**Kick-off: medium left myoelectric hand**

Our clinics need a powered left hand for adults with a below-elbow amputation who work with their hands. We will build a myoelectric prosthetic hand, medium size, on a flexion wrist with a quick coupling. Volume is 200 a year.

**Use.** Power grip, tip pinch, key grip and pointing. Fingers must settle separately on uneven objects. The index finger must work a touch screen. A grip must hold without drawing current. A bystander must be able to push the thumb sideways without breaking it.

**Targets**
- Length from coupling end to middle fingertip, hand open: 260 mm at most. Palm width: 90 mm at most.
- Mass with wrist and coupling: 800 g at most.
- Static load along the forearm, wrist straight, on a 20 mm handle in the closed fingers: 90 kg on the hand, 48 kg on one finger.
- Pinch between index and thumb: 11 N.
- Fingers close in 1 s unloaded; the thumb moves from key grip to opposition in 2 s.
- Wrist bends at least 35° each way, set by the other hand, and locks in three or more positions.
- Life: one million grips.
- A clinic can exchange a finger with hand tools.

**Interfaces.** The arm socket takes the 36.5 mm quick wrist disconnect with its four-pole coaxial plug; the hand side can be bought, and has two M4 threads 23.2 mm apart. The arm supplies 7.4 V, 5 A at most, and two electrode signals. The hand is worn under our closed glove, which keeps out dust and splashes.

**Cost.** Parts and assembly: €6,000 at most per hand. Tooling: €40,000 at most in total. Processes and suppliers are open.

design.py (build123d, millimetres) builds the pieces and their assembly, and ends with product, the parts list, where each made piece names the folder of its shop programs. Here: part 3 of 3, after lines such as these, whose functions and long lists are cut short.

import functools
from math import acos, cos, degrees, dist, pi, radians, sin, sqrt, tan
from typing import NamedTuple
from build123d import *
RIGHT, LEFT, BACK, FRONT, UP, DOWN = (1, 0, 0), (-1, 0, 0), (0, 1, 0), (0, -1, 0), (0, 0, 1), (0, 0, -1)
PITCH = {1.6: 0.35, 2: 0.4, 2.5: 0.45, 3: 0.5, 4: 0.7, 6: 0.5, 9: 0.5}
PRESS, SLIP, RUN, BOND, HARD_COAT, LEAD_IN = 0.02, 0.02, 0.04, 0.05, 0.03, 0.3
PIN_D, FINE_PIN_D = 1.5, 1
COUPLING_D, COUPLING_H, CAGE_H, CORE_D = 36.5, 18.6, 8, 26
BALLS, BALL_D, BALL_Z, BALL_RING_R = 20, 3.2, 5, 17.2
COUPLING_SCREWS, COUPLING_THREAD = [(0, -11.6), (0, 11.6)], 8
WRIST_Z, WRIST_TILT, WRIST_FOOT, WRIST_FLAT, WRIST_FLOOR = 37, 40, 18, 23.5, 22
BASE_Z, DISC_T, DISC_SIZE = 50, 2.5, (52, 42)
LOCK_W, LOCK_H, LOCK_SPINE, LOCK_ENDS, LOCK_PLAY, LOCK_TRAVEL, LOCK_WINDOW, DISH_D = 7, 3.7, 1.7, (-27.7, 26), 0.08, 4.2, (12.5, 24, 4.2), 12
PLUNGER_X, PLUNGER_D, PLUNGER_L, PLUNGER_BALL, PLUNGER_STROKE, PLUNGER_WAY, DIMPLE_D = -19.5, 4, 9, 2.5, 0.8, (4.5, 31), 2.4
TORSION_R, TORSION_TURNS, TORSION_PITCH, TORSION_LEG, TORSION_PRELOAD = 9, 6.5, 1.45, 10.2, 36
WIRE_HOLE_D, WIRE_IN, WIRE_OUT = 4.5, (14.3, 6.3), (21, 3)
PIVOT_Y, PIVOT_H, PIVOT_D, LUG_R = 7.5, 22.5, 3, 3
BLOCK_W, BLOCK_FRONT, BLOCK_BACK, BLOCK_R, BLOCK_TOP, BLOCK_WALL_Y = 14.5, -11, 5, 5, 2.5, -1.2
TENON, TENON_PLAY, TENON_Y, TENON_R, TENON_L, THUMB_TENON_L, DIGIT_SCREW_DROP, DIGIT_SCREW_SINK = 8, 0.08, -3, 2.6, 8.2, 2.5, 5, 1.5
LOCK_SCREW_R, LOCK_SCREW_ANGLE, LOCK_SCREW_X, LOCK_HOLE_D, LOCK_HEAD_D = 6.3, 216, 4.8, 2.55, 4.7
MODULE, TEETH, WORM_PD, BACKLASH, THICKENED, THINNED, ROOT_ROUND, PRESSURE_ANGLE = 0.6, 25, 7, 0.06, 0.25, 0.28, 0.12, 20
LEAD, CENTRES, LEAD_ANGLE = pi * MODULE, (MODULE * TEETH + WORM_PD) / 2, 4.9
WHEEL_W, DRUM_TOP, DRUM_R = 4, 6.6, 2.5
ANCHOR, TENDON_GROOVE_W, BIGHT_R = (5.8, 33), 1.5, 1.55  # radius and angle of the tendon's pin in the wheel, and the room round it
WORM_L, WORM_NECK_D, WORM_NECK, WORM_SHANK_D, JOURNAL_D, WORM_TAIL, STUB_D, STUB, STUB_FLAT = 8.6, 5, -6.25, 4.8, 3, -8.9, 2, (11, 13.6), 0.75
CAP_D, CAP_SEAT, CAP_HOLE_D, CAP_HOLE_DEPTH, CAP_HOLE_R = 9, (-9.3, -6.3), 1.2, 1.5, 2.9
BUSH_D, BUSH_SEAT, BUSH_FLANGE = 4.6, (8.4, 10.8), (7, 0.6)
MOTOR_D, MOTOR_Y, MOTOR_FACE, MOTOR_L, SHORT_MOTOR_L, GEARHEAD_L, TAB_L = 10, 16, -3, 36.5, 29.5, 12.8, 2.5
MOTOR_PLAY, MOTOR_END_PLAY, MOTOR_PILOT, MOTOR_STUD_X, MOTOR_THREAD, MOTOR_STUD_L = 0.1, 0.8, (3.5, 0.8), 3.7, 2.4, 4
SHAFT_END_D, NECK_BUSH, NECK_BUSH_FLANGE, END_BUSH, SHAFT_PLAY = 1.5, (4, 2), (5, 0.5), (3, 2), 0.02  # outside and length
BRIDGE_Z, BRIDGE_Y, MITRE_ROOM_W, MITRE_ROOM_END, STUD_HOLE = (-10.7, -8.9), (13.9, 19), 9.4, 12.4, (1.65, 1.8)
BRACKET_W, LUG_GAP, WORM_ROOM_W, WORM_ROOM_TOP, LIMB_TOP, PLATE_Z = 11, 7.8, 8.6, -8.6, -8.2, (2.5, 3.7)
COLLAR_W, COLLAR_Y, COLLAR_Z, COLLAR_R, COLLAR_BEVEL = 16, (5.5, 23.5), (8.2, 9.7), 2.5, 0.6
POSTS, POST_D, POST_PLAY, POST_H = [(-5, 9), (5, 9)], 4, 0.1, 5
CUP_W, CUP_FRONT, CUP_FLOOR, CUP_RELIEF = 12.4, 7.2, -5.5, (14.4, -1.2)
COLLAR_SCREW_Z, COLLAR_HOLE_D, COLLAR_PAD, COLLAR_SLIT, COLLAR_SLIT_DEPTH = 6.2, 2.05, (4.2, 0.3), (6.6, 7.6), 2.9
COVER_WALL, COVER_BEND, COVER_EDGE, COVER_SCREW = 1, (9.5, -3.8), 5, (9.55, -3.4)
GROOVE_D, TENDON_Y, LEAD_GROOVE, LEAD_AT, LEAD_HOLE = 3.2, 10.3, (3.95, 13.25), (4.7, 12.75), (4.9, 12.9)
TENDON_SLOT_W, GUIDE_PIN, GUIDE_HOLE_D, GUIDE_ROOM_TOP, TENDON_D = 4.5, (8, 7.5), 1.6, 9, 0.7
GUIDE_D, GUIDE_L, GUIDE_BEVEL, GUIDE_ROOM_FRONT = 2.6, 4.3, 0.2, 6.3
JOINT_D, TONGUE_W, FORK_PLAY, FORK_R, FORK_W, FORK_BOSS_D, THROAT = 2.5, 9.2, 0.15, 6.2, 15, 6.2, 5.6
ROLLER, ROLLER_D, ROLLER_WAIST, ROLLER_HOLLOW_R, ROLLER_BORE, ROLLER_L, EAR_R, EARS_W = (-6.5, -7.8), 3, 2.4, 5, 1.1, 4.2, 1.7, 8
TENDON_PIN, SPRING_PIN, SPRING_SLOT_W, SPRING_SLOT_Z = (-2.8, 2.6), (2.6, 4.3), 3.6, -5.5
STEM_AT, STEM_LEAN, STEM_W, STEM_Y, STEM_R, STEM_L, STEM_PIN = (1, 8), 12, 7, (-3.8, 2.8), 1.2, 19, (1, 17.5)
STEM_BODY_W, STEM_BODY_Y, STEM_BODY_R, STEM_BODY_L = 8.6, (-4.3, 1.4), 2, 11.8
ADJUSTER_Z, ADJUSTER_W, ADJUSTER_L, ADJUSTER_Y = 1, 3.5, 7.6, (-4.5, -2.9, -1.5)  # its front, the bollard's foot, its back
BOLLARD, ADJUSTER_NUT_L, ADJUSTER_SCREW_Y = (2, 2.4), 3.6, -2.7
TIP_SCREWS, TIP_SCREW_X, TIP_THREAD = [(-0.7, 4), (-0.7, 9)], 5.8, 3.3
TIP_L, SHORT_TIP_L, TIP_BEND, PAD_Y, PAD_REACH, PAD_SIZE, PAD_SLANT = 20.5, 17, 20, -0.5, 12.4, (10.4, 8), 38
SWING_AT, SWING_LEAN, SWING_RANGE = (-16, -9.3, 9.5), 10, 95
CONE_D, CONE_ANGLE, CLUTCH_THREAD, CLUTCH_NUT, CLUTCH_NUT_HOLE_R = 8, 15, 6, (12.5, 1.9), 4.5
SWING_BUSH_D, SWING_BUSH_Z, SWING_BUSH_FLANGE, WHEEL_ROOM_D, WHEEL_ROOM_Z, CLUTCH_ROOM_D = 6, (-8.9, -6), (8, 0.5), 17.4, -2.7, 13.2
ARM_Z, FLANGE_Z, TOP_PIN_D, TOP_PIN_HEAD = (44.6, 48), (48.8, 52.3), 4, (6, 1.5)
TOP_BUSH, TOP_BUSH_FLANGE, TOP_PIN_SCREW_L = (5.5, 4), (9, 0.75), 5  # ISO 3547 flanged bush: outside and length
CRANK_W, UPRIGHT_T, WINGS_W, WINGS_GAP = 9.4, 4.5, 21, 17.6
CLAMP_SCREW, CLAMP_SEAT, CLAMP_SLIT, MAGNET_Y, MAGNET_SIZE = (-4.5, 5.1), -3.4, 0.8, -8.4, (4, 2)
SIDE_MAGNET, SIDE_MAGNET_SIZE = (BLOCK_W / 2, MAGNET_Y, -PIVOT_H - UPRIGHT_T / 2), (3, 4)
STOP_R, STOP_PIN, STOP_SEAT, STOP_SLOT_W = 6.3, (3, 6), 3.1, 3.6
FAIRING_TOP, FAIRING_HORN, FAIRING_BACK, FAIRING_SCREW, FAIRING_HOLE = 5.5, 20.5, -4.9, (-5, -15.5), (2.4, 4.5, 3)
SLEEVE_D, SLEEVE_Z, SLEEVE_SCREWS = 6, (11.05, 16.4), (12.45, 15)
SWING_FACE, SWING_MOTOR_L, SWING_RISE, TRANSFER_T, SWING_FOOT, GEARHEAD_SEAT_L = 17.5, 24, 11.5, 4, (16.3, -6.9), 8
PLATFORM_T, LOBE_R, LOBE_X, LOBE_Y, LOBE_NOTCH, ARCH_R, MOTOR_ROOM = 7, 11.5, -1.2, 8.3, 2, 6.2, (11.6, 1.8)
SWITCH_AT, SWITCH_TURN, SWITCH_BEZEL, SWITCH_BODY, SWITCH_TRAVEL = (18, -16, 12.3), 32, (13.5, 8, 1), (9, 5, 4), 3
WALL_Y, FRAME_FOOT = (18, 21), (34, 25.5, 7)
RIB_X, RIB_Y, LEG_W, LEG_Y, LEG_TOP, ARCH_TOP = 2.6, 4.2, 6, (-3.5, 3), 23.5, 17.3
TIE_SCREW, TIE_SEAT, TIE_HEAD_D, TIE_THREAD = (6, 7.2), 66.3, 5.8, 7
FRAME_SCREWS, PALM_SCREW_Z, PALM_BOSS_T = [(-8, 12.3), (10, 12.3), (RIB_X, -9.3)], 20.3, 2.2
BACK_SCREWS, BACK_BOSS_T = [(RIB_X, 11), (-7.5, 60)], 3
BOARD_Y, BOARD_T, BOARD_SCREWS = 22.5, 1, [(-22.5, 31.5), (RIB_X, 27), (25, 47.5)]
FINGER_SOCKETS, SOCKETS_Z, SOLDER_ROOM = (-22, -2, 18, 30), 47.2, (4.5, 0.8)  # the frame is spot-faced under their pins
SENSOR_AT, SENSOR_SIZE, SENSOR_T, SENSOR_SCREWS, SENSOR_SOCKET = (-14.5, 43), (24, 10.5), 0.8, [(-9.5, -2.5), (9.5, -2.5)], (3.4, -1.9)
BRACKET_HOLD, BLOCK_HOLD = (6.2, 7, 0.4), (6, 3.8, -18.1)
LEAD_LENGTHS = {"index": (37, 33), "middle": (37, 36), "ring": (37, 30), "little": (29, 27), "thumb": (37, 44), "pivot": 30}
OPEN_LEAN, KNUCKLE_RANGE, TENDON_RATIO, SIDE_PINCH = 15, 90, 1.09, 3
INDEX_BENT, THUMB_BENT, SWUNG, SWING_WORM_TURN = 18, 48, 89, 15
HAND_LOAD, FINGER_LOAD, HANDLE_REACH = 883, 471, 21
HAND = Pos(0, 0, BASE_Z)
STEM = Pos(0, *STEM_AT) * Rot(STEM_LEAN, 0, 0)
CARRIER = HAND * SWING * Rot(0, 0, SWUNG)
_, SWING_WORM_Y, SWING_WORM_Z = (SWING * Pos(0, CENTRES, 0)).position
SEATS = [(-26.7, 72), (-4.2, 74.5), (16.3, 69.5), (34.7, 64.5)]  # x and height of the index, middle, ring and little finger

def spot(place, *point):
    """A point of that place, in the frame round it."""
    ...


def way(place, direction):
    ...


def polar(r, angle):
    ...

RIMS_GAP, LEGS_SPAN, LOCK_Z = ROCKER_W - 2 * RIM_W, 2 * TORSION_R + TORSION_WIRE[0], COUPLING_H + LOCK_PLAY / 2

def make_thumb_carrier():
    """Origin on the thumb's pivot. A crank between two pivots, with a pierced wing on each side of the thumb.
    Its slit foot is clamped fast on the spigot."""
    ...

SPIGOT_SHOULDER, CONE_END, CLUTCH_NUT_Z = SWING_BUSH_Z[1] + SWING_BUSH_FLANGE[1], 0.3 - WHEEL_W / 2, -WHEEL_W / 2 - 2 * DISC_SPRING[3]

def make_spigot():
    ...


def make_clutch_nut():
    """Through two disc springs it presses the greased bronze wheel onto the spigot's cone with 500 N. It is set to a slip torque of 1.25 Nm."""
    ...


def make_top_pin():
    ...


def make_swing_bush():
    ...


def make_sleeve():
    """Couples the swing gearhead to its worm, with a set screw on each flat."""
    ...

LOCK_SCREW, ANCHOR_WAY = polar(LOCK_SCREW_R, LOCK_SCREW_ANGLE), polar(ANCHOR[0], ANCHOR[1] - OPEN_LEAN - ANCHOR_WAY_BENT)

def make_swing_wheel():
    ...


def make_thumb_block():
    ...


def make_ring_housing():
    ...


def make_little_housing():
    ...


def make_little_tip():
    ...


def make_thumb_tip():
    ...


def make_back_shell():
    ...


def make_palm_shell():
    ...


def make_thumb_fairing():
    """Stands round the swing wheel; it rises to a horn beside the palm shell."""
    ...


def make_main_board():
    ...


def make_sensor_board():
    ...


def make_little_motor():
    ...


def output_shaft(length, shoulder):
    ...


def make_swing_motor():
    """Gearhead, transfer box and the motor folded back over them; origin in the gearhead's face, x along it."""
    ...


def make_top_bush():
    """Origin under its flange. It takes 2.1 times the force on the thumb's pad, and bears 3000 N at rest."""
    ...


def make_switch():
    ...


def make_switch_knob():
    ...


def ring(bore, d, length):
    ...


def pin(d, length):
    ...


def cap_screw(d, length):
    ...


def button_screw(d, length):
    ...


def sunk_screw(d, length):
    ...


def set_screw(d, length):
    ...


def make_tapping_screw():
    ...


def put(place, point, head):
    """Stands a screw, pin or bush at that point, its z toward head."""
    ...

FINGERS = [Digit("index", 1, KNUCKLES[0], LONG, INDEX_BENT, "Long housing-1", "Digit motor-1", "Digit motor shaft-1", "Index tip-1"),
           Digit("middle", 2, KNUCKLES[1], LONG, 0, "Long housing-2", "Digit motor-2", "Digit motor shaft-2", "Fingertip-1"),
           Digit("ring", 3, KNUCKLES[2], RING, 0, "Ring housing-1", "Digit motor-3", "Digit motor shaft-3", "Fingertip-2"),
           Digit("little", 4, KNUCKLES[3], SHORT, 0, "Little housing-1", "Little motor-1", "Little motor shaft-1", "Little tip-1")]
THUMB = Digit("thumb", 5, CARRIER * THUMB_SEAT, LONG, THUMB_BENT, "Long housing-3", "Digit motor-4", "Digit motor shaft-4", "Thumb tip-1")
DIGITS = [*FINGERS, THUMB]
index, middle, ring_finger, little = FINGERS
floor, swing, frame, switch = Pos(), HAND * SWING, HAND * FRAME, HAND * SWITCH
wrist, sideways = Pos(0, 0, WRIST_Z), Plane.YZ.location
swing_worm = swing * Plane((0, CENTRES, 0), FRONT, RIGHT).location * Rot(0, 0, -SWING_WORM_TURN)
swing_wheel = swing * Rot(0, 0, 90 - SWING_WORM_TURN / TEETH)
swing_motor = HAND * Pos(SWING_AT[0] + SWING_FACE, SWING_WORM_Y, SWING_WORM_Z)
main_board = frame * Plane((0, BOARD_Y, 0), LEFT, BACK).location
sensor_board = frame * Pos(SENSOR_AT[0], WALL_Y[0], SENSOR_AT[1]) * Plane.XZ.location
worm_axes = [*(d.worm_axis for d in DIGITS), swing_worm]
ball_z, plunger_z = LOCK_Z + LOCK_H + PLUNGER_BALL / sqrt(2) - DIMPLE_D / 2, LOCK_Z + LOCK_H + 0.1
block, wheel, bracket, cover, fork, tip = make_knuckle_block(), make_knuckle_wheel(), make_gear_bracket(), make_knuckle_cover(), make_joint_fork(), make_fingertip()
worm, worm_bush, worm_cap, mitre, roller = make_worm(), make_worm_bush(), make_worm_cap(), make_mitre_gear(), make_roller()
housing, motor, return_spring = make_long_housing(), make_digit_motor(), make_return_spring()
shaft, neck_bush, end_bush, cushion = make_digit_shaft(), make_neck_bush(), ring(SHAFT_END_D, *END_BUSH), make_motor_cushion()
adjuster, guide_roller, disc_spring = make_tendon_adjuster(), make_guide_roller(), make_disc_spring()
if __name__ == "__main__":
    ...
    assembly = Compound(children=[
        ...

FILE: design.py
        HAND * Pos(*TIE_SCREW, TIE_SEAT) * cap_screw(3, 12),  # Tie screw-1
        put(swing, (0, 0, SWING_BUSH_Z[1]), DOWN) * make_swing_bush(),  # Swing bush-1
        swing * make_spigot(),  # Spigot-1
        swing_wheel * make_swing_wheel(),  # Swing wheel-1
        *[put(swing, (0, 0, z), side) * disc_spring for z, side in ((-WHEEL_W / 2, DOWN), (CLUTCH_NUT_Z, UP))],  # Disc spring
        swing * Pos(0, 0, CLUTCH_NUT_Z) * make_clutch_nut(),  # Clutch nut-1
        swing_worm * make_sleeve(),  # Coupling sleeve-1
        *[put(swing_worm, (STUB_FLAT + 2, 0, z), RIGHT) * set_screw(1.6, 2) for z in SLEEVE_SCREWS],  # Sleeve screw
        swing_motor * make_swing_motor(),  # Swing motor-1
        swing_worm * Pos(0, 0, SWING_FACE) * Rot(180, 0, 0) * output_shaft(SWING_FACE - STUB[1] - 0.2, 1.2),  # Swing motor shaft-1
        HAND * Pos(*SWING_FOOT, PLATFORM_T + 1.5) * cap_screw(2, 6),  # Motor screw-1
        THUMB.block * make_thumb_carrier(),  # Thumb carrier-1
        put(CARRIER, (CLAMP_SCREW[0], CLAMP_SEAT, CLAMP_SCREW[1]), FRONT) * cap_screw(2, 8),  # Clutch screw-1
        swing * Pos(0, 0, ARM_Z[1]) * make_top_bush(),  # Top bush-1
        CARRIER * Pos(STOP_R, 0, ARM_Z[1] - STOP_SEAT) * pin(*STOP_PIN),  # Stop pin-1
        swing * make_top_pin(),  # Top pin-1
        put(swing, ((SLIP - TOP_PIN_D) / 2 - TOP_PIN_SCREW_L, 0, sum(FLANGE_Z) / 2), LEFT) * set_screw(2, TOP_PIN_SCREW_L),  # Top pin screw-1
        put(swing, (STOP_R, -STOP_PIN[0] / 2 - 3, sum(FLANGE_Z) / 2), FRONT) * set_screw(2, 3),  # Stop screw-1
        THUMB.block * Pos(0, MAGNET_Y, -PIVOT_H - UPRIGHT_T) * ring(0, *MAGNET_SIZE),  # Magnet-1
        put(THUMB.block, SIDE_MAGNET, LEFT) * ring(0, *SIDE_MAGNET_SIZE),  # Side magnet-1
        *[d.block * block for d in FINGERS],  # Knuckle block
        *[put(d.block, (0, BLOCK_FRONT + DIGIT_SCREW_SINK, -PIVOT_H - DIGIT_SCREW_DROP), FRONT) * button_screw(3, 10) for d in FINGERS],  # Finger screw
        THUMB.block * make_thumb_block(),  # Thumb block-1
        put(THUMB.block, (0, TENON_Y, -PIVOT_H - UPRIGHT_T), DOWN) * button_screw(3, 6),  # Thumb screw-1
        *[d.block * sideways * wheel for d in DIGITS],  # Knuckle wheel
        *[put(d.block, (BRACKET_W / 2, 0, 0), LEFT) * pin(PIVOT_D, 12) for d in DIGITS],  # Knuckle rod
        *[put(d.block, (LOCK_SCREW_X, *LOCK_SCREW), RIGHT) * cap_screw(2.5, 12) for d in DIGITS],  # Wheel screw
        *[d.link * bracket for d in DIGITS],  # Gear bracket
        *[place * worm for place in (*(d.worm for d in DIGITS), swing_worm)],  # Worm
        *[place * Pos(0, 0, BUSH_SEAT[0]) * worm_bush for place in worm_axes],  # Worm bush
        *[place * worm_cap for place in worm_axes],  # Worm cap
        *[place * mitre for d in DIGITS for place in (d.worm * Pos(0, 0, MOTOR_Y), d.pinion)],  # Mitre gear
        *[d.link * Pos(0, MOTOR_Y, MOTOR_FACE) * motor for d in (index, middle, ring_finger, THUMB)],  # Digit motor
        *[d.pinion * Pos(0, 0, -CENTRES - MOTOR_FACE) * shaft for d in (index, middle, ring_finger, THUMB)],  # Digit motor shaft
        little.link * Pos(0, MOTOR_Y, MOTOR_FACE) * make_little_motor(),  # Little motor-1
        little.pinion * Pos(0, 0, -CENTRES - MOTOR_FACE) * shaft,  # Little motor shaft-1
        *[put(d.link, (s * MOTOR_STUD_X, MOTOR_Y, MOTOR_FACE + MOTOR_THREAD - MOTOR_STUD_L), DOWN) * set_screw(1.6, MOTOR_STUD_L) for d in DIGITS for s in (-1, 1)],  # Gearhead stud
        *[d.link * Pos(0, MOTOR_Y, CUP_FLOOR) * neck_bush for d in DIGITS],  # Neck bush
        *[d.link * Pos(0, MOTOR_Y, BRIDGE_Z[0]) * end_bush for d in DIGITS],  # End bush
        *[d.link * Pos(0, MOTOR_Y, d.motor_end + MOTOR_END_PLAY / 2) * cushion for d in DIGITS],  # Motor cushion
        *[d.link * housing for d in (index, middle, THUMB)],  # Long housing
        ring_finger.link * make_ring_housing(),  # Ring housing-1
        little.link * make_little_housing(),  # Little housing-1
        *[put(d.link, (x, COLLAR_Y[0] - COLLAR_PAD[1], COLLAR_SCREW_Z), FRONT) * button_screw(2, 5) for d in DIGITS for x, _ in POSTS],  # Collar screw
        *[d.link * cover for d in DIGITS],  # Knuckle cover
        *[put(d.link, (s * COLLAR_W / 2, *COVER_SCREW), (s, 0, 0)) * sunk_screw(1.6, 5) for d in DIGITS for s in (-1, 1)],  # Cover screw
        *[d.fork * fork for d in DIGITS],  # Joint fork
        *[put(d.joint, (-7, 0, 0), RIGHT) * pin(JOINT_D, 14) for d in DIGITS],  # Joint rod
        *[put(d.block, (-WHEEL_W / 2, *polar(*ANCHOR)), RIGHT) * pin(PIN_D, WHEEL_W) for d in FINGERS],  # Anchor pin
        *[put(d.link, (-2.9, *GUIDE_PIN), RIGHT) * pin(PIN_D, 5.8) for d in FINGERS],  # Guide pin
        *[put(d.link, (0, *GUIDE_PIN), RIGHT) * guide_roller for d in FINGERS],  # Guide roller
        *[put(d.joint, (0, *ROLLER), RIGHT) * roller for d in FINGERS],  # Roller
        *[put(d.joint, (-4, *ROLLER), RIGHT) * pin(FINE_PIN_D, 8) for d in FINGERS],  # Roller pin
        *[put(d.fork, (-6.9, *TENDON_PIN), RIGHT) * pin(PIN_D, 13.8) for d in DIGITS],  # Fork pin
        put(THUMB.fork, (-7, *SPRING_PIN), RIGHT) * pin(PIN_D, 14),  # Thumb pin-1
        *[put(d.joint, (-4, *SPRING_PIN), RIGHT) * pin(PIN_D, 8) for d in FINGERS],  # Tongue pin
        *[put(d.fork * STEM, (-3, *STEM_PIN), RIGHT) * pin(FINE_PIN_D, 6) for d in FINGERS],  # Stem pin
        *[d.fork * STEM * Pos(0, 0, ADJUSTER_Z) * adjuster for d in FINGERS],  # Tendon adjuster
        *[d.fork * STEM * Pos(0, ADJUSTER_SCREW_Y, STEM_BODY_L) * cap_screw(1.6, 6) for d in FINGERS],  # Adjuster screw
        *[d.coil * return_spring for d in FINGERS],  # Return spring
        index.fork * STEM * tip,  # Index tip-1
        *[d.fork * STEM * tip for d in (middle, ring_finger)],  # Fingertip
        little.fork * STEM * make_little_tip(),  # Little tip-1
        THUMB.fork * STEM * make_thumb_tip(),  # Thumb tip-1
        *[put(d.fork * STEM, (TIP_SCREW_X, *p), RIGHT) * sunk_screw(2, 4) for d in DIGITS for p in TIP_SCREWS],  # Tip screw
        main_board * make_main_board(),  # Main board-1
        *[put(frame, (x, BOARD_Y + BOARD_T, z), BACK) * cap_screw(2, 4) for x, z in BOARD_SCREWS],  # Board screw
        sensor_board * make_sensor_board(),  # Sensor board-1
        *[sensor_board * Pos(*p, SENSOR_T) * cap_screw(1.6, 3) for p in SENSOR_SCREWS],  # Sensor screw
        HAND * make_back_shell(),  # Back shell-1
        *[put(frame, (x, WALL_Y[1] + BACK_BOSS_T, z), BACK) * button_screw(2.5, 6) for x, z in BACK_SCREWS],  # Back screw
        HAND * make_palm_shell(),  # Palm shell-1
        put(frame, (RIB_X, LEG_Y[0] - PALM_BOSS_T, PALM_SCREW_Z), FRONT) * button_screw(3, 8),  # Palm screw-1
        HAND * make_thumb_fairing(),  # Thumb fairing-1
        put(HAND, (*FAIRING_SCREW, FAIRING_HOLE[2]), DOWN) * make_tapping_screw(),  # Fairing screw-1
        switch * make_switch(),  # Switch-1
        switch * Pos(SWITCH_TRAVEL / 2, 0, 0) * make_switch_knob(),  # Switch knob-1
    ])

    def copies(piece, count):
        return [f"{piece}-{k + 1}" for k in range(count)]

    def step(names, place=floor, side=UP, travel=30, **more):
        return {"put": [names] if isinstance(names, str) else names, "from": way(place, side), "travel": travel, **more}

    def group(name, first, *steps):
        return {"group": name, "steps": [{"put": [first]}, *steps]}

    def hinge(name, on, place, axis, **more):
        return {"name": name, "type": "hinge", "on": on, "moves": name, "at": spot(place, 0, 0, 0), "axis": way(place, axis), **more}

    def root(d):
        return "thumb swing" if d is THUMB else "palm"

    def block_of(d):
        return "Thumb block-1" if d is THUMB else d.copy("Knuckle block")

    def fork_pins(d):
        return [d.copy("Fork pin")] + ["Thumb pin-1"] * (d is THUMB)

    def tip_copies(d):
        return [d.copy("Joint fork"), *fork_pins(d), d.tip, *d.pair("Tip screw")]

    def digit_bodies(d):
        link = [d.housing, d.motor, *map(d.copy, ("Gear bracket", "Worm bush", "Worm cap", "Neck bush", "End bush", "Motor cushion", "Knuckle cover", "Joint rod")),
                *d.pair("Gearhead stud"), *d.pair("Collar screw"), *d.pair("Cover screw")]
        driven, driving = d.pair("Mitre gear")
        gears = {f"{d.name} worm": [d.copy("Worm"), driven], f"{d.name} motor": [d.shaft, driving]}
        if d is THUMB:
            return {d.name: link + tip_copies(d), **gears}
        return {d.name: link + [*map(d.copy, ("Guide pin", "Guide roller", "Roller", "Roller pin", "Tongue pin"))],
                f"{d.name} tip": [*tip_copies(d), *map(d.copy, ("Stem pin", "Return spring", "Tendon adjuster", "Adjuster screw"))], **gears}

    def knuckle_copies(d):
        return [block_of(d), *map(d.copy, ("Knuckle wheel", "Knuckle rod", "Wheel screw"))]

    def digit_joints(d):
        joints = [hinge(d.name, root(d), d.block, RIGHT, range=[-d.bent, KNUCKLE_RANGE - d.bent], holds_by=[d.copy("Worm"), d.copy("Knuckle wheel")]),
                  hinge(f"{d.name} worm", d.name, d.worm, UP), hinge(f"{d.name} motor", d.name, d.pinion * Pos(0, 0, -8), UP)]
        if d is not THUMB:
            joints.append(hinge(f"{d.name} tip", d.name, d.joint, RIGHT, range=[-TENDON_RATIO * d.bent, TENDON_RATIO * (KNUCKLE_RANGE - d.bent)]))
        return joints

    def digit_joins(d):
        joins = [[d.copy("Worm bush"), d.copy("Gear bracket"), "press"], [d.copy("Worm cap"), d.copy("Gear bracket"), "glue"],
                 [d.pair("Mitre gear")[0], d.copy("Worm"), "glue"], *([d.copy(bush), d.copy("Gear bracket"), "press"] for bush in ("Neck bush", "End bush")),
                 *([stud, d.motor, "glue"] for stud in d.pair("Gearhead stud")),
                 [d.copy("Knuckle rod"), block_of(d), "press"], [d.copy("Knuckle rod"), d.copy("Knuckle wheel"), "press"],
                 [d.copy("Joint rod"), d.housing, "press"], *([name, d.copy("Joint fork"), "glue"] for name in fork_pins(d))]
        if d is THUMB:
            joins += [["Thumb pin-1", d.housing, "press"]]
        else:
            joins += [[d.copy("Anchor pin"), d.copy("Knuckle wheel"), "glue"], [d.copy("Roller pin"), d.housing, "glue"], [d.copy("Tongue pin"), d.housing, "press"],
                      [d.copy("Stem pin"), d.copy("Joint fork"), "press"], [d.copy("Adjuster screw"), d.copy("Tendon adjuster"), "glue"]]
        return joins

    def digit_order(d):
        driven, driving = d.pair("Mitre gear")
        fingers_only = lambda *steps: [] if d is THUMB else steps
        from_side = lambda names: step(names, d.link, RIGHT, 20)
        return group(f"{d.name} digit", d.copy("Gear bracket"),
                     step(d.copy("Worm bush"), d.link, FRONT), {"put": [d.copy("Neck bush")], "path": [way(d.link, (0, 0, -NECK_BUSH[1])), way(d.link, (0, 15, 0))]},
                     step(d.copy("End bush"), d.link, DOWN, 15), step(driven, d.link, DOWN, 15), step(d.copy("Worm"), d.link, FRONT), step(d.copy("Worm cap"), d.link, FRONT), step(driving, d.link, BACK, 15),
                     {"group": f"{d.name} gearmotor", "steps": [{"put": [d.motor, d.shaft]}, step(d.pair("Gearhead stud"), d.link, DOWN, 15)]}, step(f"@{d.name} gearmotor", d.link, UP, 25),
                     *fingers_only(group(f"{d.name} wheel", d.copy("Knuckle wheel"), from_side(d.copy("Anchor pin")))),
                     step(d.copy("Knuckle wheel") if d is THUMB else f"@{d.name} wheel", d.link, UP, 20),
                     *fingers_only(group(f"{d.name} link", d.housing, step(d.copy("Guide roller"), d.link, DOWN, 10), from_side([d.copy("Guide pin"), d.copy("Tongue pin")]),
                                         step(d.copy("Roller"), d.link, FRONT, 10), from_side(d.copy("Roller pin")))),
                     step(d.copy("Motor cushion"), d.link, UP, 10), step(d.housing if d is THUMB else f"@{d.name} link", d.link, UP, 40), step(d.pair("Collar screw"), d.link, FRONT, 20),
                     step(block_of(d), d.block, FRONT), from_side(d.copy("Knuckle rod")), from_side(d.copy("Wheel screw")),
                     step(d.copy("Knuckle cover"), d.link, BACK, 35), step(d.pair("Cover screw")[0], d.link, LEFT, 10), from_side(d.pair("Cover screw")[1]),
                     step(d.copy("Joint fork"), d.fork, UP, 20), from_side([d.copy("Joint rod"), *fork_pins(d)]),
                     *fingers_only(from_side(d.copy("Stem pin")), step(d.copy("Return spring"), d.fork, BACK, 15),
                                   step(d.copy("Tendon adjuster"), d.fork * STEM, FRONT, 10), step(d.copy("Adjuster screw"), d.fork * STEM, UP, 15)),
                     step(d.tip, d.fork * STEM, UP, 20), from_side(d.pair("Tip screw")))

    def tendon(d, side):
        """One strand of an endless loop of Vectran braid, bought spliced to length and pre-stretched; the two bear 1200 N."""
        # Its bights lie round the wheel's pin and the adjuster's bollard. It runs over the two rollers; on drum, fork pin and lip it only wraps
        clear = TENDON_D / 2 + 0.05
        over, close, apart = PIN_D / 2 + clear, side * (TENDON_D + SLIP) / 2, side * (BOLLARD[0] / 2 + clear)
        anchor = spot(d.block, close, *polar(ANCHOR[0] + over, ANCHOR[1] + 8))
        guide = spot(d.link, close, GUIDE_PIN[0] + GUIDE_D / 2 + clear, GUIDE_PIN[1])
        under = spot(d.joint, close, ROLLER[0] + ROLLER_WAIST / 2 + clear, ROLLER[1])
        bridge = spot(d.fork * Pos(0, *TENDON_PIN), (close + apart) / 2, *polar(over, 160))
        lip, bollard = (spot(d.fork * STEM, apart, ADJUSTER_Y[1] + clear, z) for z in (-0.5, ADJUSTER_Z + BOLLARD[1] - BOLLARD[0] / 2))
        toward = lambda a, b: tuple((Vector(b) - a).normalized())
        return {"d": TENDON_D, "finish": "#a9b8ae plastic", "through": [["palm", anchor, toward(anchor, guide)], [d.name, guide, way(d.link, UP)], [d.name, under, way(d.link, UP)],
                                                                        [f"{d.name} tip", bridge, toward(bridge, lip)], *([f"{d.name} tip", point, way(d.fork * STEM, UP)] for point in (lip, bollard))]}

    def plug(ref, board="Main board-1", **more):
        return {"board": board, "ref": ref, **more}

    def leads(on, place, point, out, row, pitch):
        return {"on": on, "by": "lead", "at": spot(place, *point), "out": way(place, out), "row": way(place, row), "pitch": pitch}

    def held(place, point, along, after, **by):
        return {**by, "at": spot(place, *point), "along": way(place, along), "after": after}

    def motor_wires(name, amps):
        return [[f"{name.upper()}_{k}", f"motor.{k}", f"board.{k}", f"AWG28 flex {colour}", amps] for k, colour in ((1, "red"), (2, "black"))]

    def digit_harness(d):
        """The motor's leads run down its groove, through the bracket's cleat, past the pivot and through the block's cleat."""
        tab = d.motor_end - TAB_L
        in_link, to_board = LEAD_LENGTHS[d.name]
        holds = {"bracket": held(d.link, BRACKET_HOLD, FRONT, d.copy("Wheel screw"), by=d.copy("Gear bracket")), "block": held(d.block, BLOCK_HOLD, BACK, d.copy("Wheel screw"), by=block_of(d))}
        run = ["motor", in_link, spot(d.link, *LEAD_AT, COLLAR_Z[0]), spot(d.link, LEAD_HOLE[0] + 0.6, LEAD_HOLE[1] - 0.3, PLATE_Z[0]), "bracket",
               LEAD_LENGTHS["pivot"], *(spot(d.block, 6.4, 0.3, z) for z in (-4, -14)), "block"]
        if d is THUMB:
            run += [to_board, spot(CARRIER, 5, 6.5, 19), spot(frame, -18, 12, 16), spot(frame, -8, 12, 24), "board"]
        else:
            run += [to_board, spot(frame, FINGER_SOCKETS[d.number - 1] + 1, BOARD_Y + 2, SEATS[d.number - 1][1] - 5.5), "board"]
        return {"name": d.name.capitalize(), "after": "Board screw-1" if d is THUMB else d.copy("Finger screw"), "holds": holds, "runs": [run], "wires": motor_wires(d.name, 0.4 if d is little else 1.15),
                "ends": {"motor": leads(d.motor, d.link, (*LEAD_AT, tab), DOWN, (0.57, 0.82, 0), 0.75), "board": plug(f"J{d.number + 3}", amps=2, fitted_in_place=True, keyed="each lead reaches its own socket only")}}

    def made(name, material, finish, **more):
        return {name: {"folder": name.lower().replace(" ", "_"), "material": material, "finish": finish, **more}}

    def bought(what, finish, *names, **more):
        return {name: {"bought": what, "finish": finish, **more} for name in names}

    def thread(male, d, start, end):
        return {"male": male, "d": d, "pitch": PITCH[d], "from": start, "to": end}

    def grip(seconds, swung=SWUNG, **bent):
        return {"move": {"thumb swing": swung - SWUNG, **{d.name: bent.get(d.name, 0) - d.bent for d in DIGITS}}, "seconds": seconds}

    ALLOY, TITANIUM, STAINLESS, BRONZE = "aluminium 7075-T6", "titanium grade 2", "stainless steel 303", "phosphor bronze"
    SILVER, BLACK, BLACK_METAL, STEEL, DARK_STEEL = "anodised aluminium", "#232122 plastic", "#232122 paint", "stainless steel", "blackened steel"
    COUPLING = "quick wrist disconnect, hand side, with rotation detent and four-pole coaxial slip ring socket"
    DIGIT_MOTOR = "coreless DC motor 10 x 24, 7.4 V 2 W, with planetary gearbox 32:1, long shaft with flat and end journal"
    LITTLE_MOTOR = "coreless DC motor 10 x 17, 7.4 V 0.7 W, with planetary gearbox 32:1, long shaft with flat and end journal"
    SWING_MOTOR = "coreless DC motor 10 x 24, 7.4 V 2 W, with transfer gearbox 4:1 and planetary gearbox 16:1"
    SLIDE_SWITCH, PLUNGER = "miniature slide switch with bezel and leads, 12 V 0.3 A", "ball spring plunger M4 x 9, 8.5 to 14 N"
    FACE_THREADS = [thread(False, 1.6, (x, 0, 0), (x, 0, MOTOR_THREAD)) for x in (-MOTOR_STUD_X, MOTOR_STUD_X)]

    product = {
        "name": "Myoelectric hand prosthesis, medium left, with flexion wrist",
        "yearly": 200,
        "part_of": "forearm prosthesis",
        "stands": False,
        "mounted": ["Coupling cage-1"],
        "pieces": {
            **made("Wrist housing", "aluminium 6061-T6", "#1c1b1c anodised"), **made("Wrist rocker", ALLOY, SILVER), **made("Lock slide", "stainless steel 420", DARK_STEEL),
            **made("Centring spring", "stainless spring steel 301", STEEL), **made("Return spring", "stainless spring steel 301", STEEL), **made("Spring arbor", "acetal (POM)", "white plastic"),
            **made("Platform", ALLOY, SILVER, threads=[thread(False, CAP_D, *((SWING_AT[0] + z, SWING_WORM_Y, SWING_WORM_Z) for z in (CAP_SEAT[0] - 2, CAP_SEAT[1] + 1)))]),
            **made("Frame", ALLOY, SILVER), **made("Knuckle bar", ALLOY, SILVER), **made("Thumb carrier", ALLOY, SILVER),
            **made("Knuckle block", ALLOY, SILVER), **made("Thumb block", ALLOY, SILVER),
            **made("Gear bracket", ALLOY, SILVER, threads=[thread(False, CAP_D, *((0, y, -CENTRES) for y in CAP_SEAT))]),
            **made("Spigot", STAINLESS, STEEL, threads=[thread(True, CLUTCH_THREAD, (0, 0, SPIGOT_SHOULDER), (0, 0, CONE_END - 1))]),
            **made("Top pin", STAINLESS, STEEL), **made("Coupling sleeve", STAINLESS, STEEL),
            **made("Clutch nut", STAINLESS, STEEL, threads=[thread(False, CLUTCH_THREAD, (0, 0, 0), (0, 0, -CLUTCH_NUT[1]))]), **made("Tendon adjuster", "stainless steel 420", STEEL),
            **made("Swing bush", BRONZE, "bronze"), **made("Worm bush", BRONZE, "bronze"), **made("Swing wheel", BRONZE, "bronze"), **made("Guide roller", BRONZE, "bronze"),
            **made("Knuckle wheel", BRONZE, "bronze"),
            **made("Worm cap", BRONZE, "bronze", threads=[thread(True, CAP_D, *((0, 0, z) for z in CAP_SEAT))]),
            **made("Worm", "stainless steel 420", STEEL), **made("Mitre gear", "stainless steel 420", STEEL), **made("Roller", "acetal (POM)", "white plastic"),
            **made("Long housing", TITANIUM, BLACK_METAL), **made("Ring housing", TITANIUM, BLACK_METAL), **made("Little housing", TITANIUM, BLACK_METAL),
            **made("Knuckle cover", "PA12", BLACK), **made("Joint fork", ALLOY, "#232122 anodised"),
            # The index tip works a touch screen: its coat of conductive silver paint lies under its screws, and so reaches fork, spring, housing and chassis
            **made("Fingertip", "TPU", BLACK), **made("Index tip", "TPU", "#e9dfd6 paint"), **made("Little tip", "TPU", BLACK), **made("Thumb tip", "TPU", BLACK),
            **made("Back shell", "PA12", BLACK), **made("Palm shell", "PA12", BLACK), **made("Thumb fairing", "PA12", BLACK),
            **made("Main board", "FR4", "green plastic"), **made("Sensor board", "FR4", "green plastic"),
            **bought(COUPLING, BLACK, "Coupling cage", grams=6), **bought(COUPLING, "chrome", "Coupling balls", grams=3),
            **bought(COUPLING, "#3c3a3a paint", "Coupling body", material="stainless steel 303", grams=46,
                     threads=[thread(False, 4, (*p, COUPLING_H), (*p, COUPLING_H - COUPLING_THREAD)) for p in COUPLING_SCREWS]),
            **bought(DIGIT_MOTOR, STEEL, "Digit motor", grams=17.5, threads=FACE_THREADS), **bought(DIGIT_MOTOR, STEEL, "Digit motor shaft", grams=0.2),
            **bought(LITTLE_MOTOR, STEEL, "Little motor", grams=14, threads=FACE_THREADS), **bought(LITTLE_MOTOR, STEEL, "Little motor shaft", grams=0.2),
            **bought(SWING_MOTOR, STEEL, "Swing motor", grams=22), **bought(SWING_MOTOR, STEEL, "Swing motor shaft", grams=0.2),
            **bought(SLIDE_SWITCH, BLACK, "Switch", "Switch knob", grams=0.4),
            **bought(PLUNGER, STEEL, "Spring plunger", threads=[thread(True, PLUNGER_D, (0, 0, 0), (0, 0, PLUNGER_L))]), **bought(PLUNGER, STEEL, "Plunger ball"),
            **bought("flanged plain bush 4 x 5.5 x 4, steel with a PTFE lining", STEEL, "Top bush"),
            **bought("MAGNET 4x2", "nickel", "Magnet"), **bought("MAGNET 3x4", "nickel", "Side magnet"),  # the first has its north pole outward, the second its south pole
            **bought("disc spring DIN 2093 12 x 6.2 x 0.6, 0.95 high when free", DARK_STEEL, "Disc spring", material="spring steel"),
            **bought("pull dowel DIN 7979 5 x 28", STEEL, "Wrist axle"), **bought("hardened dowel pin ISO 8734 3 x 12", STEEL, "Knuckle rod"),
            **bought("hardened dowel pin DIN 6325 3 x 6", STEEL, "Stop pin"), **bought("ISO2338 2.5x14", DARK_STEEL, "Joint rod"),
            **bought("needle roller 1.5 x 5.8", STEEL, "Guide pin"), **bought("hardened dowel pin ISO 8734 1.5 x 4", STEEL, "Anchor pin"), **bought("needle roller 1.5 x 13.8", STEEL, "Fork pin"),
            **bought("blind grommet for a 6 mm hole", "black rubber", "Axle plug", material="rubber"), **bought("flanged cable grommet, 3 mm bore", "black rubber", "Cable bush", material="silicone"),
            **bought("grooved pin ISO 8743 1.5 x 14", STEEL, "Thumb pin"), **bought("grooved pin ISO 8745 1.5 x 8", STEEL, "Tongue pin"),
            **bought("hardened dowel pin ISO 8734 1 x 8", STEEL, "Roller pin"), **bought("spring pin ISO 8750 1 x 6", STEEL, "Stem pin"),
            **bought("ISO10642 M3x8", STEEL, "Rocker screw"), **bought("ISO10642 M3x12", STEEL, "Frame screw"), **bought("ISO10642 M2x4", STEEL, "Tip screw"),
            **bought("ISO4026 M1.6x4", DARK_STEEL, "Gearhead stud"), **bought("ORING 7x1", "black rubber", "Motor cushion", material="rubber NBR"),
            **bought("flanged sintered bronze bush 2 x 4 x 2, flange 5 x 0.5", "bronze", "Neck bush", material="sintered bronze"),
            **bought("sintered bronze bush 1.5 x 3 x 2", "bronze", "End bush", material="sintered bronze"),
            **bought("button head screw M2 x 5, class 10.9", "zinc steel", "Collar screw", threads=[thread(True, 2, (0, 0, 0), (0, 0, -5))]),
            **bought("countersunk screw ISO 14581 M1.6 x 5", DARK_STEEL, "Cover screw", threads=[thread(True, 1.6, (0, 0, -0.7), (0, 0, -5))]),
            **bought("ISO7380 M3x10", STEEL, "Finger screw"), **bought("ISO7380 M3x8", STEEL, "Palm screw"), **bought("ISO7380 M3x6", STEEL, "Thumb screw"),
            **bought("ISO7380 M2.5x6", DARK_STEEL, "Back screw"), **bought("TAPPING 2.2x9.5", STEEL, "Fairing screw"),
            **bought("ISO4762 M1.6x3", STEEL, "Sensor screw"),
            **bought("ISO4762 M4x10", DARK_STEEL, "Coupling screw"), **bought("ISO4762 M3x12", DARK_STEEL, "Tie screw"), **bought("ISO4762 M1.6x6", DARK_STEEL, "Adjuster screw"),  # class 12.9
            **bought("ISO4762 M2.5x12", "zinc steel", "Wheel screw"), **bought("ISO7380 M3x8", DARK_STEEL, "Bar screw"),  # class 12.9 and 10.9: they carry the rated loads
            **bought("ISO4762 M2x4", STEEL, "Board screw"), **bought("ISO4762 M2x6", STEEL, "Motor screw"), **bought("ISO4762 M2x8", DARK_STEEL, "Clutch screw"),
            **bought("ISO4026 M1.6x2", STEEL, "Sleeve screw"), **bought("ISO4026 M2x5", STEEL, "Top pin screw"), **bought("ISO4026 M2x3", STEEL, "Stop screw"),
        },
        "bodies": {
            "coupling": ["Coupling cage-1", "Coupling balls-1"],
            "wrist turn": ["Coupling body-1", "Wrist housing-1", *copies("Coupling screw", 2), "Spring plunger-1", "Wrist axle-1", "Axle plug-1", "Centring spring-1", "Spring arbor-1"],
            "wrist lock": ["Lock slide-1"],
            "detent": ["Plunger ball-1"],
            "palm": ["Platform-1", "Wrist rocker-1", *copies("Rocker screw", 4), "Frame-1", *copies("Frame screw", 3), "Knuckle bar-1", *copies("Bar screw", 3), "Tie screw-1",
                     "Cable bush-1", "Swing bush-1", "Worm bush-6", "Worm cap-6", "Swing motor-1", "Motor screw-1", "Top pin-1", "Top pin screw-1", "Stop screw-1",
                     *(c for d in FINGERS for c in knuckle_copies(d)), *copies("Finger screw", 4), *copies("Anchor pin", 4),
                     "Main board-1", *copies("Board screw", 3), "Sensor board-1", *copies("Sensor screw", 2),
                     "Back shell-1", *copies("Back screw", 2), "Palm shell-1", "Palm screw-1", "Thumb fairing-1", "Fairing screw-1", "Switch-1"],
            "switch": ["Switch knob-1"],
            "thumb swing": ["Thumb carrier-1", "Spigot-1", "Swing wheel-1", *copies("Disc spring", 2), "Clutch nut-1", "Clutch screw-1",
                            "Top bush-1", "Stop pin-1", "Magnet-1", "Side magnet-1", "Thumb screw-1", *knuckle_copies(THUMB)],
            "swing worm": ["Worm-6", "Coupling sleeve-1", *copies("Sleeve screw", 2), "Swing motor shaft-1"],
            **{name: members for d in DIGITS for name, members in digit_bodies(d).items()},
        },
        # Glue on a thread is medium thread locker, which a tool undoes; the other screws in metal have it too, unlisted
        "joins": [["Wrist axle-1", "Wrist housing-1", "press"], ["Swing bush-1", "Platform-1", "press"], ["Worm bush-6", "Platform-1", "press"], ["Worm cap-6", "Platform-1", "glue"],
                  ["Clutch nut-1", "Spigot-1", "glue"], ["Side magnet-1", "Thumb carrier-1", "glue"], ["Stop pin-1", "Thumb carrier-1", "press"], ["Axle plug-1", "Wrist housing-1", "snap"],
                  ["Spring plunger-1", "Wrist housing-1", "glue"], ["Stop screw-1", "Frame-1", "glue"], *([screw, "Coupling sleeve-1", "glue"] for screw in copies("Sleeve screw", 2)),
                  ["Thumb carrier-1", "Spigot-1", "clamp"], ["Top bush-1", "Thumb carrier-1", "press"], ["Magnet-1", "Thumb carrier-1", "glue"], ["Switch-1", "Palm shell-1", "glue"],
                  *(join for d in DIGITS for join in digit_joins(d))],
        "joints": [
            # In an arm's socket the coupling lets go after nearly a turn; without one it turns all round
            hinge("wrist turn", "coupling", Pos(0, 0, BALL_Z), UP, holds_by=["Coupling body-1", "Coupling cage-1"]),
            {"name": "wrist lock", "type": "slide", "on": "wrist turn", "moves": "wrist lock", "at": [0, 0, LOCK_Z + LOCK_H / 2], "axis": RIGHT, "range": [0, LOCK_TRAVEL], "holds_by": ["Plunger ball-1", "Lock slide-1"]},
            {"name": "detent", "type": "slide", "on": "wrist turn", "moves": "detent", "at": [PLUNGER_X, 0, ball_z], "axis": UP, "range": [0, PLUNGER_STROKE]},
            hinge("wrist flexion", "wrist turn", wrist, RIGHT, moves="palm", range=[-WRIST_TILT, WRIST_TILT], after={"wrist lock": LOCK_TRAVEL}, holds_by=["Lock slide-1", "Wrist rocker-1"]),
            {"name": "switch", "type": "slide", "on": "palm", "moves": "switch", "at": spot(switch, 0, 0, 0), "axis": way(switch, RIGHT), "range": [-SWITCH_TRAVEL, 0], "holds_by": ["Switch knob-1", "Switch-1"]},
            hinge("thumb swing", "palm", swing, UP, range=[-SWUNG, SWING_RANGE - SWUNG]),
            hinge("swing worm", "palm", swing_worm, UP),
            *(joint for d in DIGITS for joint in digit_joints(d)),
        ],
        "stops": [*({"joint": "wrist flexion", "at": end, "between": ["Wrist rocker-1", "Wrist housing-1"]} for end in (-WRIST_TILT, WRIST_TILT)),
                  *({"joint": "wrist lock", "at": end, "between": ["Lock slide-1", "Wrist rocker-1"]} for end in (0, LOCK_TRAVEL)),
                  *({"joint": "switch", "at": end, "between": ["Switch knob-1", "Switch-1"]} for end in (-SWITCH_TRAVEL, 0)),
                  *({"joint": "thumb swing", "at": end - SWUNG, "between": ["Stop pin-1", "Frame-1"]} for end in (0, SWING_RANGE)),
                  *({"joint": d.name, "at": end - d.bent, "between": [d.copy("Gear bracket"), block_of(d)]} for d in DIGITS for end in (0, KNUCKLE_RANGE))],
        "followers": [{"joint": "detent", "between": ["Plunger ball-1", "Lock slide-1"], "toward": -1}],
        "couples": [{"follows": "swing worm", "drive": "thumb swing", "ratio": TEETH, "between": ["Worm-6", "Swing wheel-1"]},
                    *({"follows": f"{d.name} worm", "drive": d.name, "ratio": TEETH, "between": [d.copy("Worm"), d.copy("Knuckle wheel")]} for d in DIGITS),
                    *({"follows": f"{d.name} motor", "drive": f"{d.name} worm", "ratio": -1, "between": d.pair("Mitre gear")[::-1]} for d in DIGITS),
                    # The taut tendon gives this ratio within a degree at the stroke's end, and within 3 on the way
                    *({"follows": f"{d.name} tip", "drive": d.name, "ratio": TENDON_RATIO, "cable": True} for d in FINGERS)],
        "springs": [*({"copy": d.copy("Return spring"), "from": [d.name, d.hooks[0]], "to": [f"{d.name} tip", d.hooks[1]]} for d in FINGERS),
                    {"copy": "Centring spring-1", "window": True, **{end: [body, (-side * TORSION_TURNS * TORSION_PITCH / 2, side * TORSION_R, WRIST_Z - TORSION_LEG)]
                                                                     for end, body, side in (("from", "wrist turn", 1), ("to", "palm", -1))}}],
        # The long one (5.6 ohms) gives 1.7 mNm without end and 5.4 at its driver's limit of 1.15 A, the short one (18 ohms) 0.8, and 1.9 stalled.
        # A digit runs at 800:1 and 27% (gearhead 80, mitres 92, greased worm with its plain thrust face 36.5).
        # The swing runs at 1600:1 and 25%; its gearhead's rating without end sets the lower torque, and its driver's limit of 0.55 A the higher:
        # that is 110 mNm at the gearhead, which bears 200 briefly. The Hall sensors stop the swing short of its ends. The worms hold without power.
        "drives": [*({"joint": d.name, "by": [d.motor, d.shaft], "rated": 0.17 if d is little else 0.37, "peak": 0.41 if d is little else 1.16, "speed": 112, "brake": True} for d in DIGITS),
                   {"joint": "thumb swing", "by": ["Swing motor-1", "Swing motor shaft-1"], "rated": 0.13, "peak": 1, "speed": 55, "brake": True}],
        "tools": [{"on": "Index tip-1", "at": spot(index.fork * STEM, 0, -6, TIP_L + 11), "payload_kg": 1.1}],
        # Rails: VBAT, 7.4 V and 5 A at most, from the arm's two lithium polymer cells through the coupling's slip ring (harness Wrist, J1);
        #   VM, the same behind a 5 A fuse and the main transistor, for the drivers; 3.3 V and 150 mA from a regulator on VM, behind a 0.25 A fuse.
        # Motors: each has an interlocked MOSFET bridge (4 A) behind a fuse of 1.25 A or less, a shunt and comparator that limit its current, and the harness of its name:
        #   Index J4, Middle J5, Ring J6, Thumb J8 (1.15 A each) and Little J7 (0.4 A) on DF13 plugs, which bear 2 A with this wire; Swing J9 (0.55 A), which rests while the thumb bends.
        # Sensors: two skin electrodes in the arm (harness Wrist); two Hall sensors, which give the swing's angle (harness Sensor, J3); stall by the drivers' shunts.
        # Stop: the slide switch (harness Switch, J2) opens the main transistor, and so cuts VM and the 3.3 V.
        "cables": [tendon(d, side) for d in FINGERS for side in (-1, 1)],
        "harnesses": [
            *map(digit_harness, DIGITS),
            {"name": "Wrist", "after": "Board screw-1",
             "ends": {"coupling": {**leads("Coupling body-1", floor, (*WIRE_IN, COUPLING_H), UP, RIGHT, 1.2),
                                   "pins": {str(k + 1): spot(Pos(WIRE_IN), *polar(1.15, 60 * k), COUPLING_H) for k in range(6)}}, "board": plug("J1", fitted_in_place=True)},
             "holds": {"platform": held(HAND, (*WIRE_OUT, 4), UP, "Axle plug-1", by="Cable bush-1")},
             "runs": [{"via": ["coupling", 41, "platform"], "cover": "sleeve"}, ["platform", 55, spot(HAND, WIRE_OUT[0], -2, 22), spot(frame, 18, 0, 29), "board"]],
             "wires": [[net, f"coupling.{k + 1}", f"board.{k + 1}", wire, amps] for k, (net, wire, amps) in enumerate(
                 2 * [("VBAT", "AWG26 silicone red", 2.5)] + 2 * [("GND", "AWG26 silicone black", 2.5)] + [("EMG_OPEN", "AWG30 silicone white", 0.001), ("EMG_CLOSE", "AWG30 silicone yellow", 0.001)])]},
            {"name": "Swing", "after": "Board screw-1", "wires": motor_wires("swing", 0.55),
             "ends": {"motor": leads("Swing motor-1", swing_motor, (-8, 5.5, SWING_RISE + 1), RIGHT, UP, 0.75), "board": plug("J9", keyed="red and black leads")},
             "runs": [["motor", 36, spot(frame, 8, 15, 14.5), spot(frame, 10.5, 11, 20), "board"]]},
            {"name": "Switch", "after": "Board screw-1", "wires": [[net, f"switch.{k}", f"board.{k}", "AWG32 flex blue", 0.001] for k, net in ((1, "ON"), (2, "GND"))],
             "ends": {"switch": leads("Switch-1", switch, (0, 0, -SWITCH_BODY[2]), DOWN, RIGHT, 1), "board": plug("J2", keyed="blue leads")},
             "runs": [["switch", 78, spot(HAND, 12, -9, 18), spot(HAND, 10, -6, 34), spot(frame, 12, 0, 44), spot(frame, 12, 9, 42), "board"]]},
            {"name": "Sensor", "after": "Board screw-1", "ends": {"sensor": plug("J1", "Sensor board-1"), "board": plug("J3")}, "runs": [["sensor", 15, "board"]],
             "wires": [[net, f"sensor.{k + 1}", f"board.{k + 1}", f"AWG32 flex {colour}", 0.01] for k, (net, colour) in enumerate((("+3V3", "red"), ("LATERAL", "white"), ("OPPOSED", "yellow"), ("GND", "black")))]},
        ],
        "order": [
            {"put": ["Coupling cage-1", "Coupling balls-1", "Coupling body-1"]},
            step("Wrist housing-1"), step(copies("Coupling screw", 2), travel=40), step("Lock slide-1", side=RIGHT, travel=60), step(["Spring plunger-1", "Plunger ball-1"]),
            group("hand", "Platform-1", step("Swing bush-1", swing), step("Worm bush-6", side=LEFT),
                  group("spigot", "Spigot-1", *(step(name, swing, DOWN, 15) for name in ("Swing wheel-1", *copies("Disc spring", 2), "Clutch nut-1"))), step("@spigot", swing),
                  step("Worm-6", side=LEFT, lead=LEAD, at=spot(swing_worm, 0, 0, 0)), step("Worm cap-6", side=LEFT, travel=10),
                  step("Coupling sleeve-1", side=RIGHT, travel=35), step(["Swing motor-1", "Swing motor shaft-1"], side=RIGHT, travel=40),
                  step(["Motor screw-1"]), step(copies("Sleeve screw", 2), swing_worm, RIGHT),
                  digit_order(THUMB),
                  group("carrier", "Thumb carrier-1", step("Top bush-1", swing, travel=10), step("Stop pin-1", swing, travel=10), step("Magnet-1", THUMB.block, DOWN, 10),
                        step("Side magnet-1", THUMB.block, RIGHT, 10), step("@thumb digit", THUMB.block, travel=40), step("Thumb screw-1", THUMB.block, DOWN, 15)),
                  step("@carrier", swing), step("Clutch screw-1", CARRIER, FRONT), step("Thumb fairing-1", side=FRONT), step("Fairing screw-1", side=DOWN),
                  group("frame", "Frame-1", step("Stop screw-1", frame, FRONT, 10), step("Sensor board-1", frame, FRONT), step(copies("Sensor screw", 2), frame, FRONT)),
                  step("@frame", frame, travel=110), step(copies("Frame screw", 3), side=DOWN), step("Top pin-1", swing), step("Top pin screw-1", swing, LEFT, 10),
                  step("Cable bush-1", side=DOWN), step("Wrist rocker-1", side=DOWN), step(copies("Rocker screw", 4), side=DOWN),
                  group("spring", "Spring arbor-1", step("Centring spring-1", side=RIGHT)), step("@spring", side=DOWN)),
            step("@hand", travel=40), step("Wrist axle-1", side=RIGHT, travel=45), step("Axle plug-1", side=RIGHT, travel=10),
            step("Knuckle bar-1", frame, travel=40), step(copies("Bar screw", 3), frame, BACK), step("Tie screw-1"),
            step("Main board-1", frame, BACK), step(copies("Board screw", 3), frame, BACK),
            *(s for d in FINGERS for s in (digit_order(d), step(f"@{d.name} digit", travel=120), step(d.copy("Finger screw"), side=FRONT, travel=15))),
            group("palm shell", "Palm shell-1", step(["Switch-1", "Switch knob-1"], switch, travel=15)),
            step("@palm shell", side=FRONT, travel=100), step("Palm screw-1", frame, FRONT),
            step("Back shell-1", side=BACK, travel=45), step(copies("Back screw", 2), frame, BACK),
        ],
        "show": [grip(0.7),
                 grip(0.9, swung=78, index=40, middle=25, thumb=53),
                 grip(0.7, swung=45),
                 grip(1.0, swung=SIDE_PINCH, index=75, middle=88, ring=88, little=88, thumb=40),
                 grip(0.4, swung=SIDE_PINCH, index=75, middle=88, ring=88, little=88, thumb=87),
                 grip(0.7, swung=0, middle=88, ring=88, little=88, thumb=82),
                 {"move": {"wrist lock": LOCK_TRAVEL}, "seconds": 0.2}, {"move": {"wrist flexion": 40, "wrist turn": 45}, "seconds": 0.6},
                 {"move": {"wrist flexion": 0, "wrist turn": 0}, "seconds": 0.6}, {"move": {"wrist lock": 0}, "seconds": 0.2},
                 grip(1.5, index=INDEX_BENT, thumb=THUMB_BENT)],
        # The static limits, 90 kg on the hand and 48 kg on a finger, hang along the forearm on a 20 mm handle in the closed fingers, 21 ahead of the pivots.
        "carries": [{"on": [d.housing for d in FINGERS], "newtons": HAND_LOAD, "way": UP}],
        "spec": {"grams": 658, "size": [None, None, BASE_Z + 182.5], "volts": 7.4,
                 "loads": [{"on": middle.housing, "newtons": FINGER_LOAD, "way": UP, "at": spot(middle.block, 0, -HANDLE_REACH, 0)},
                           {"joint": "middle", "newton_metres": FINGER_LOAD * HANDLE_REACH / 1000},
                           {"on": "Knuckle bar-1", "newtons": HAND_LOAD, "way": UP, "at": spot(HAND, TIE_SCREW[0], PIVOT_Y - HANDLE_REACH, SEATS[2][1])}]},
    }
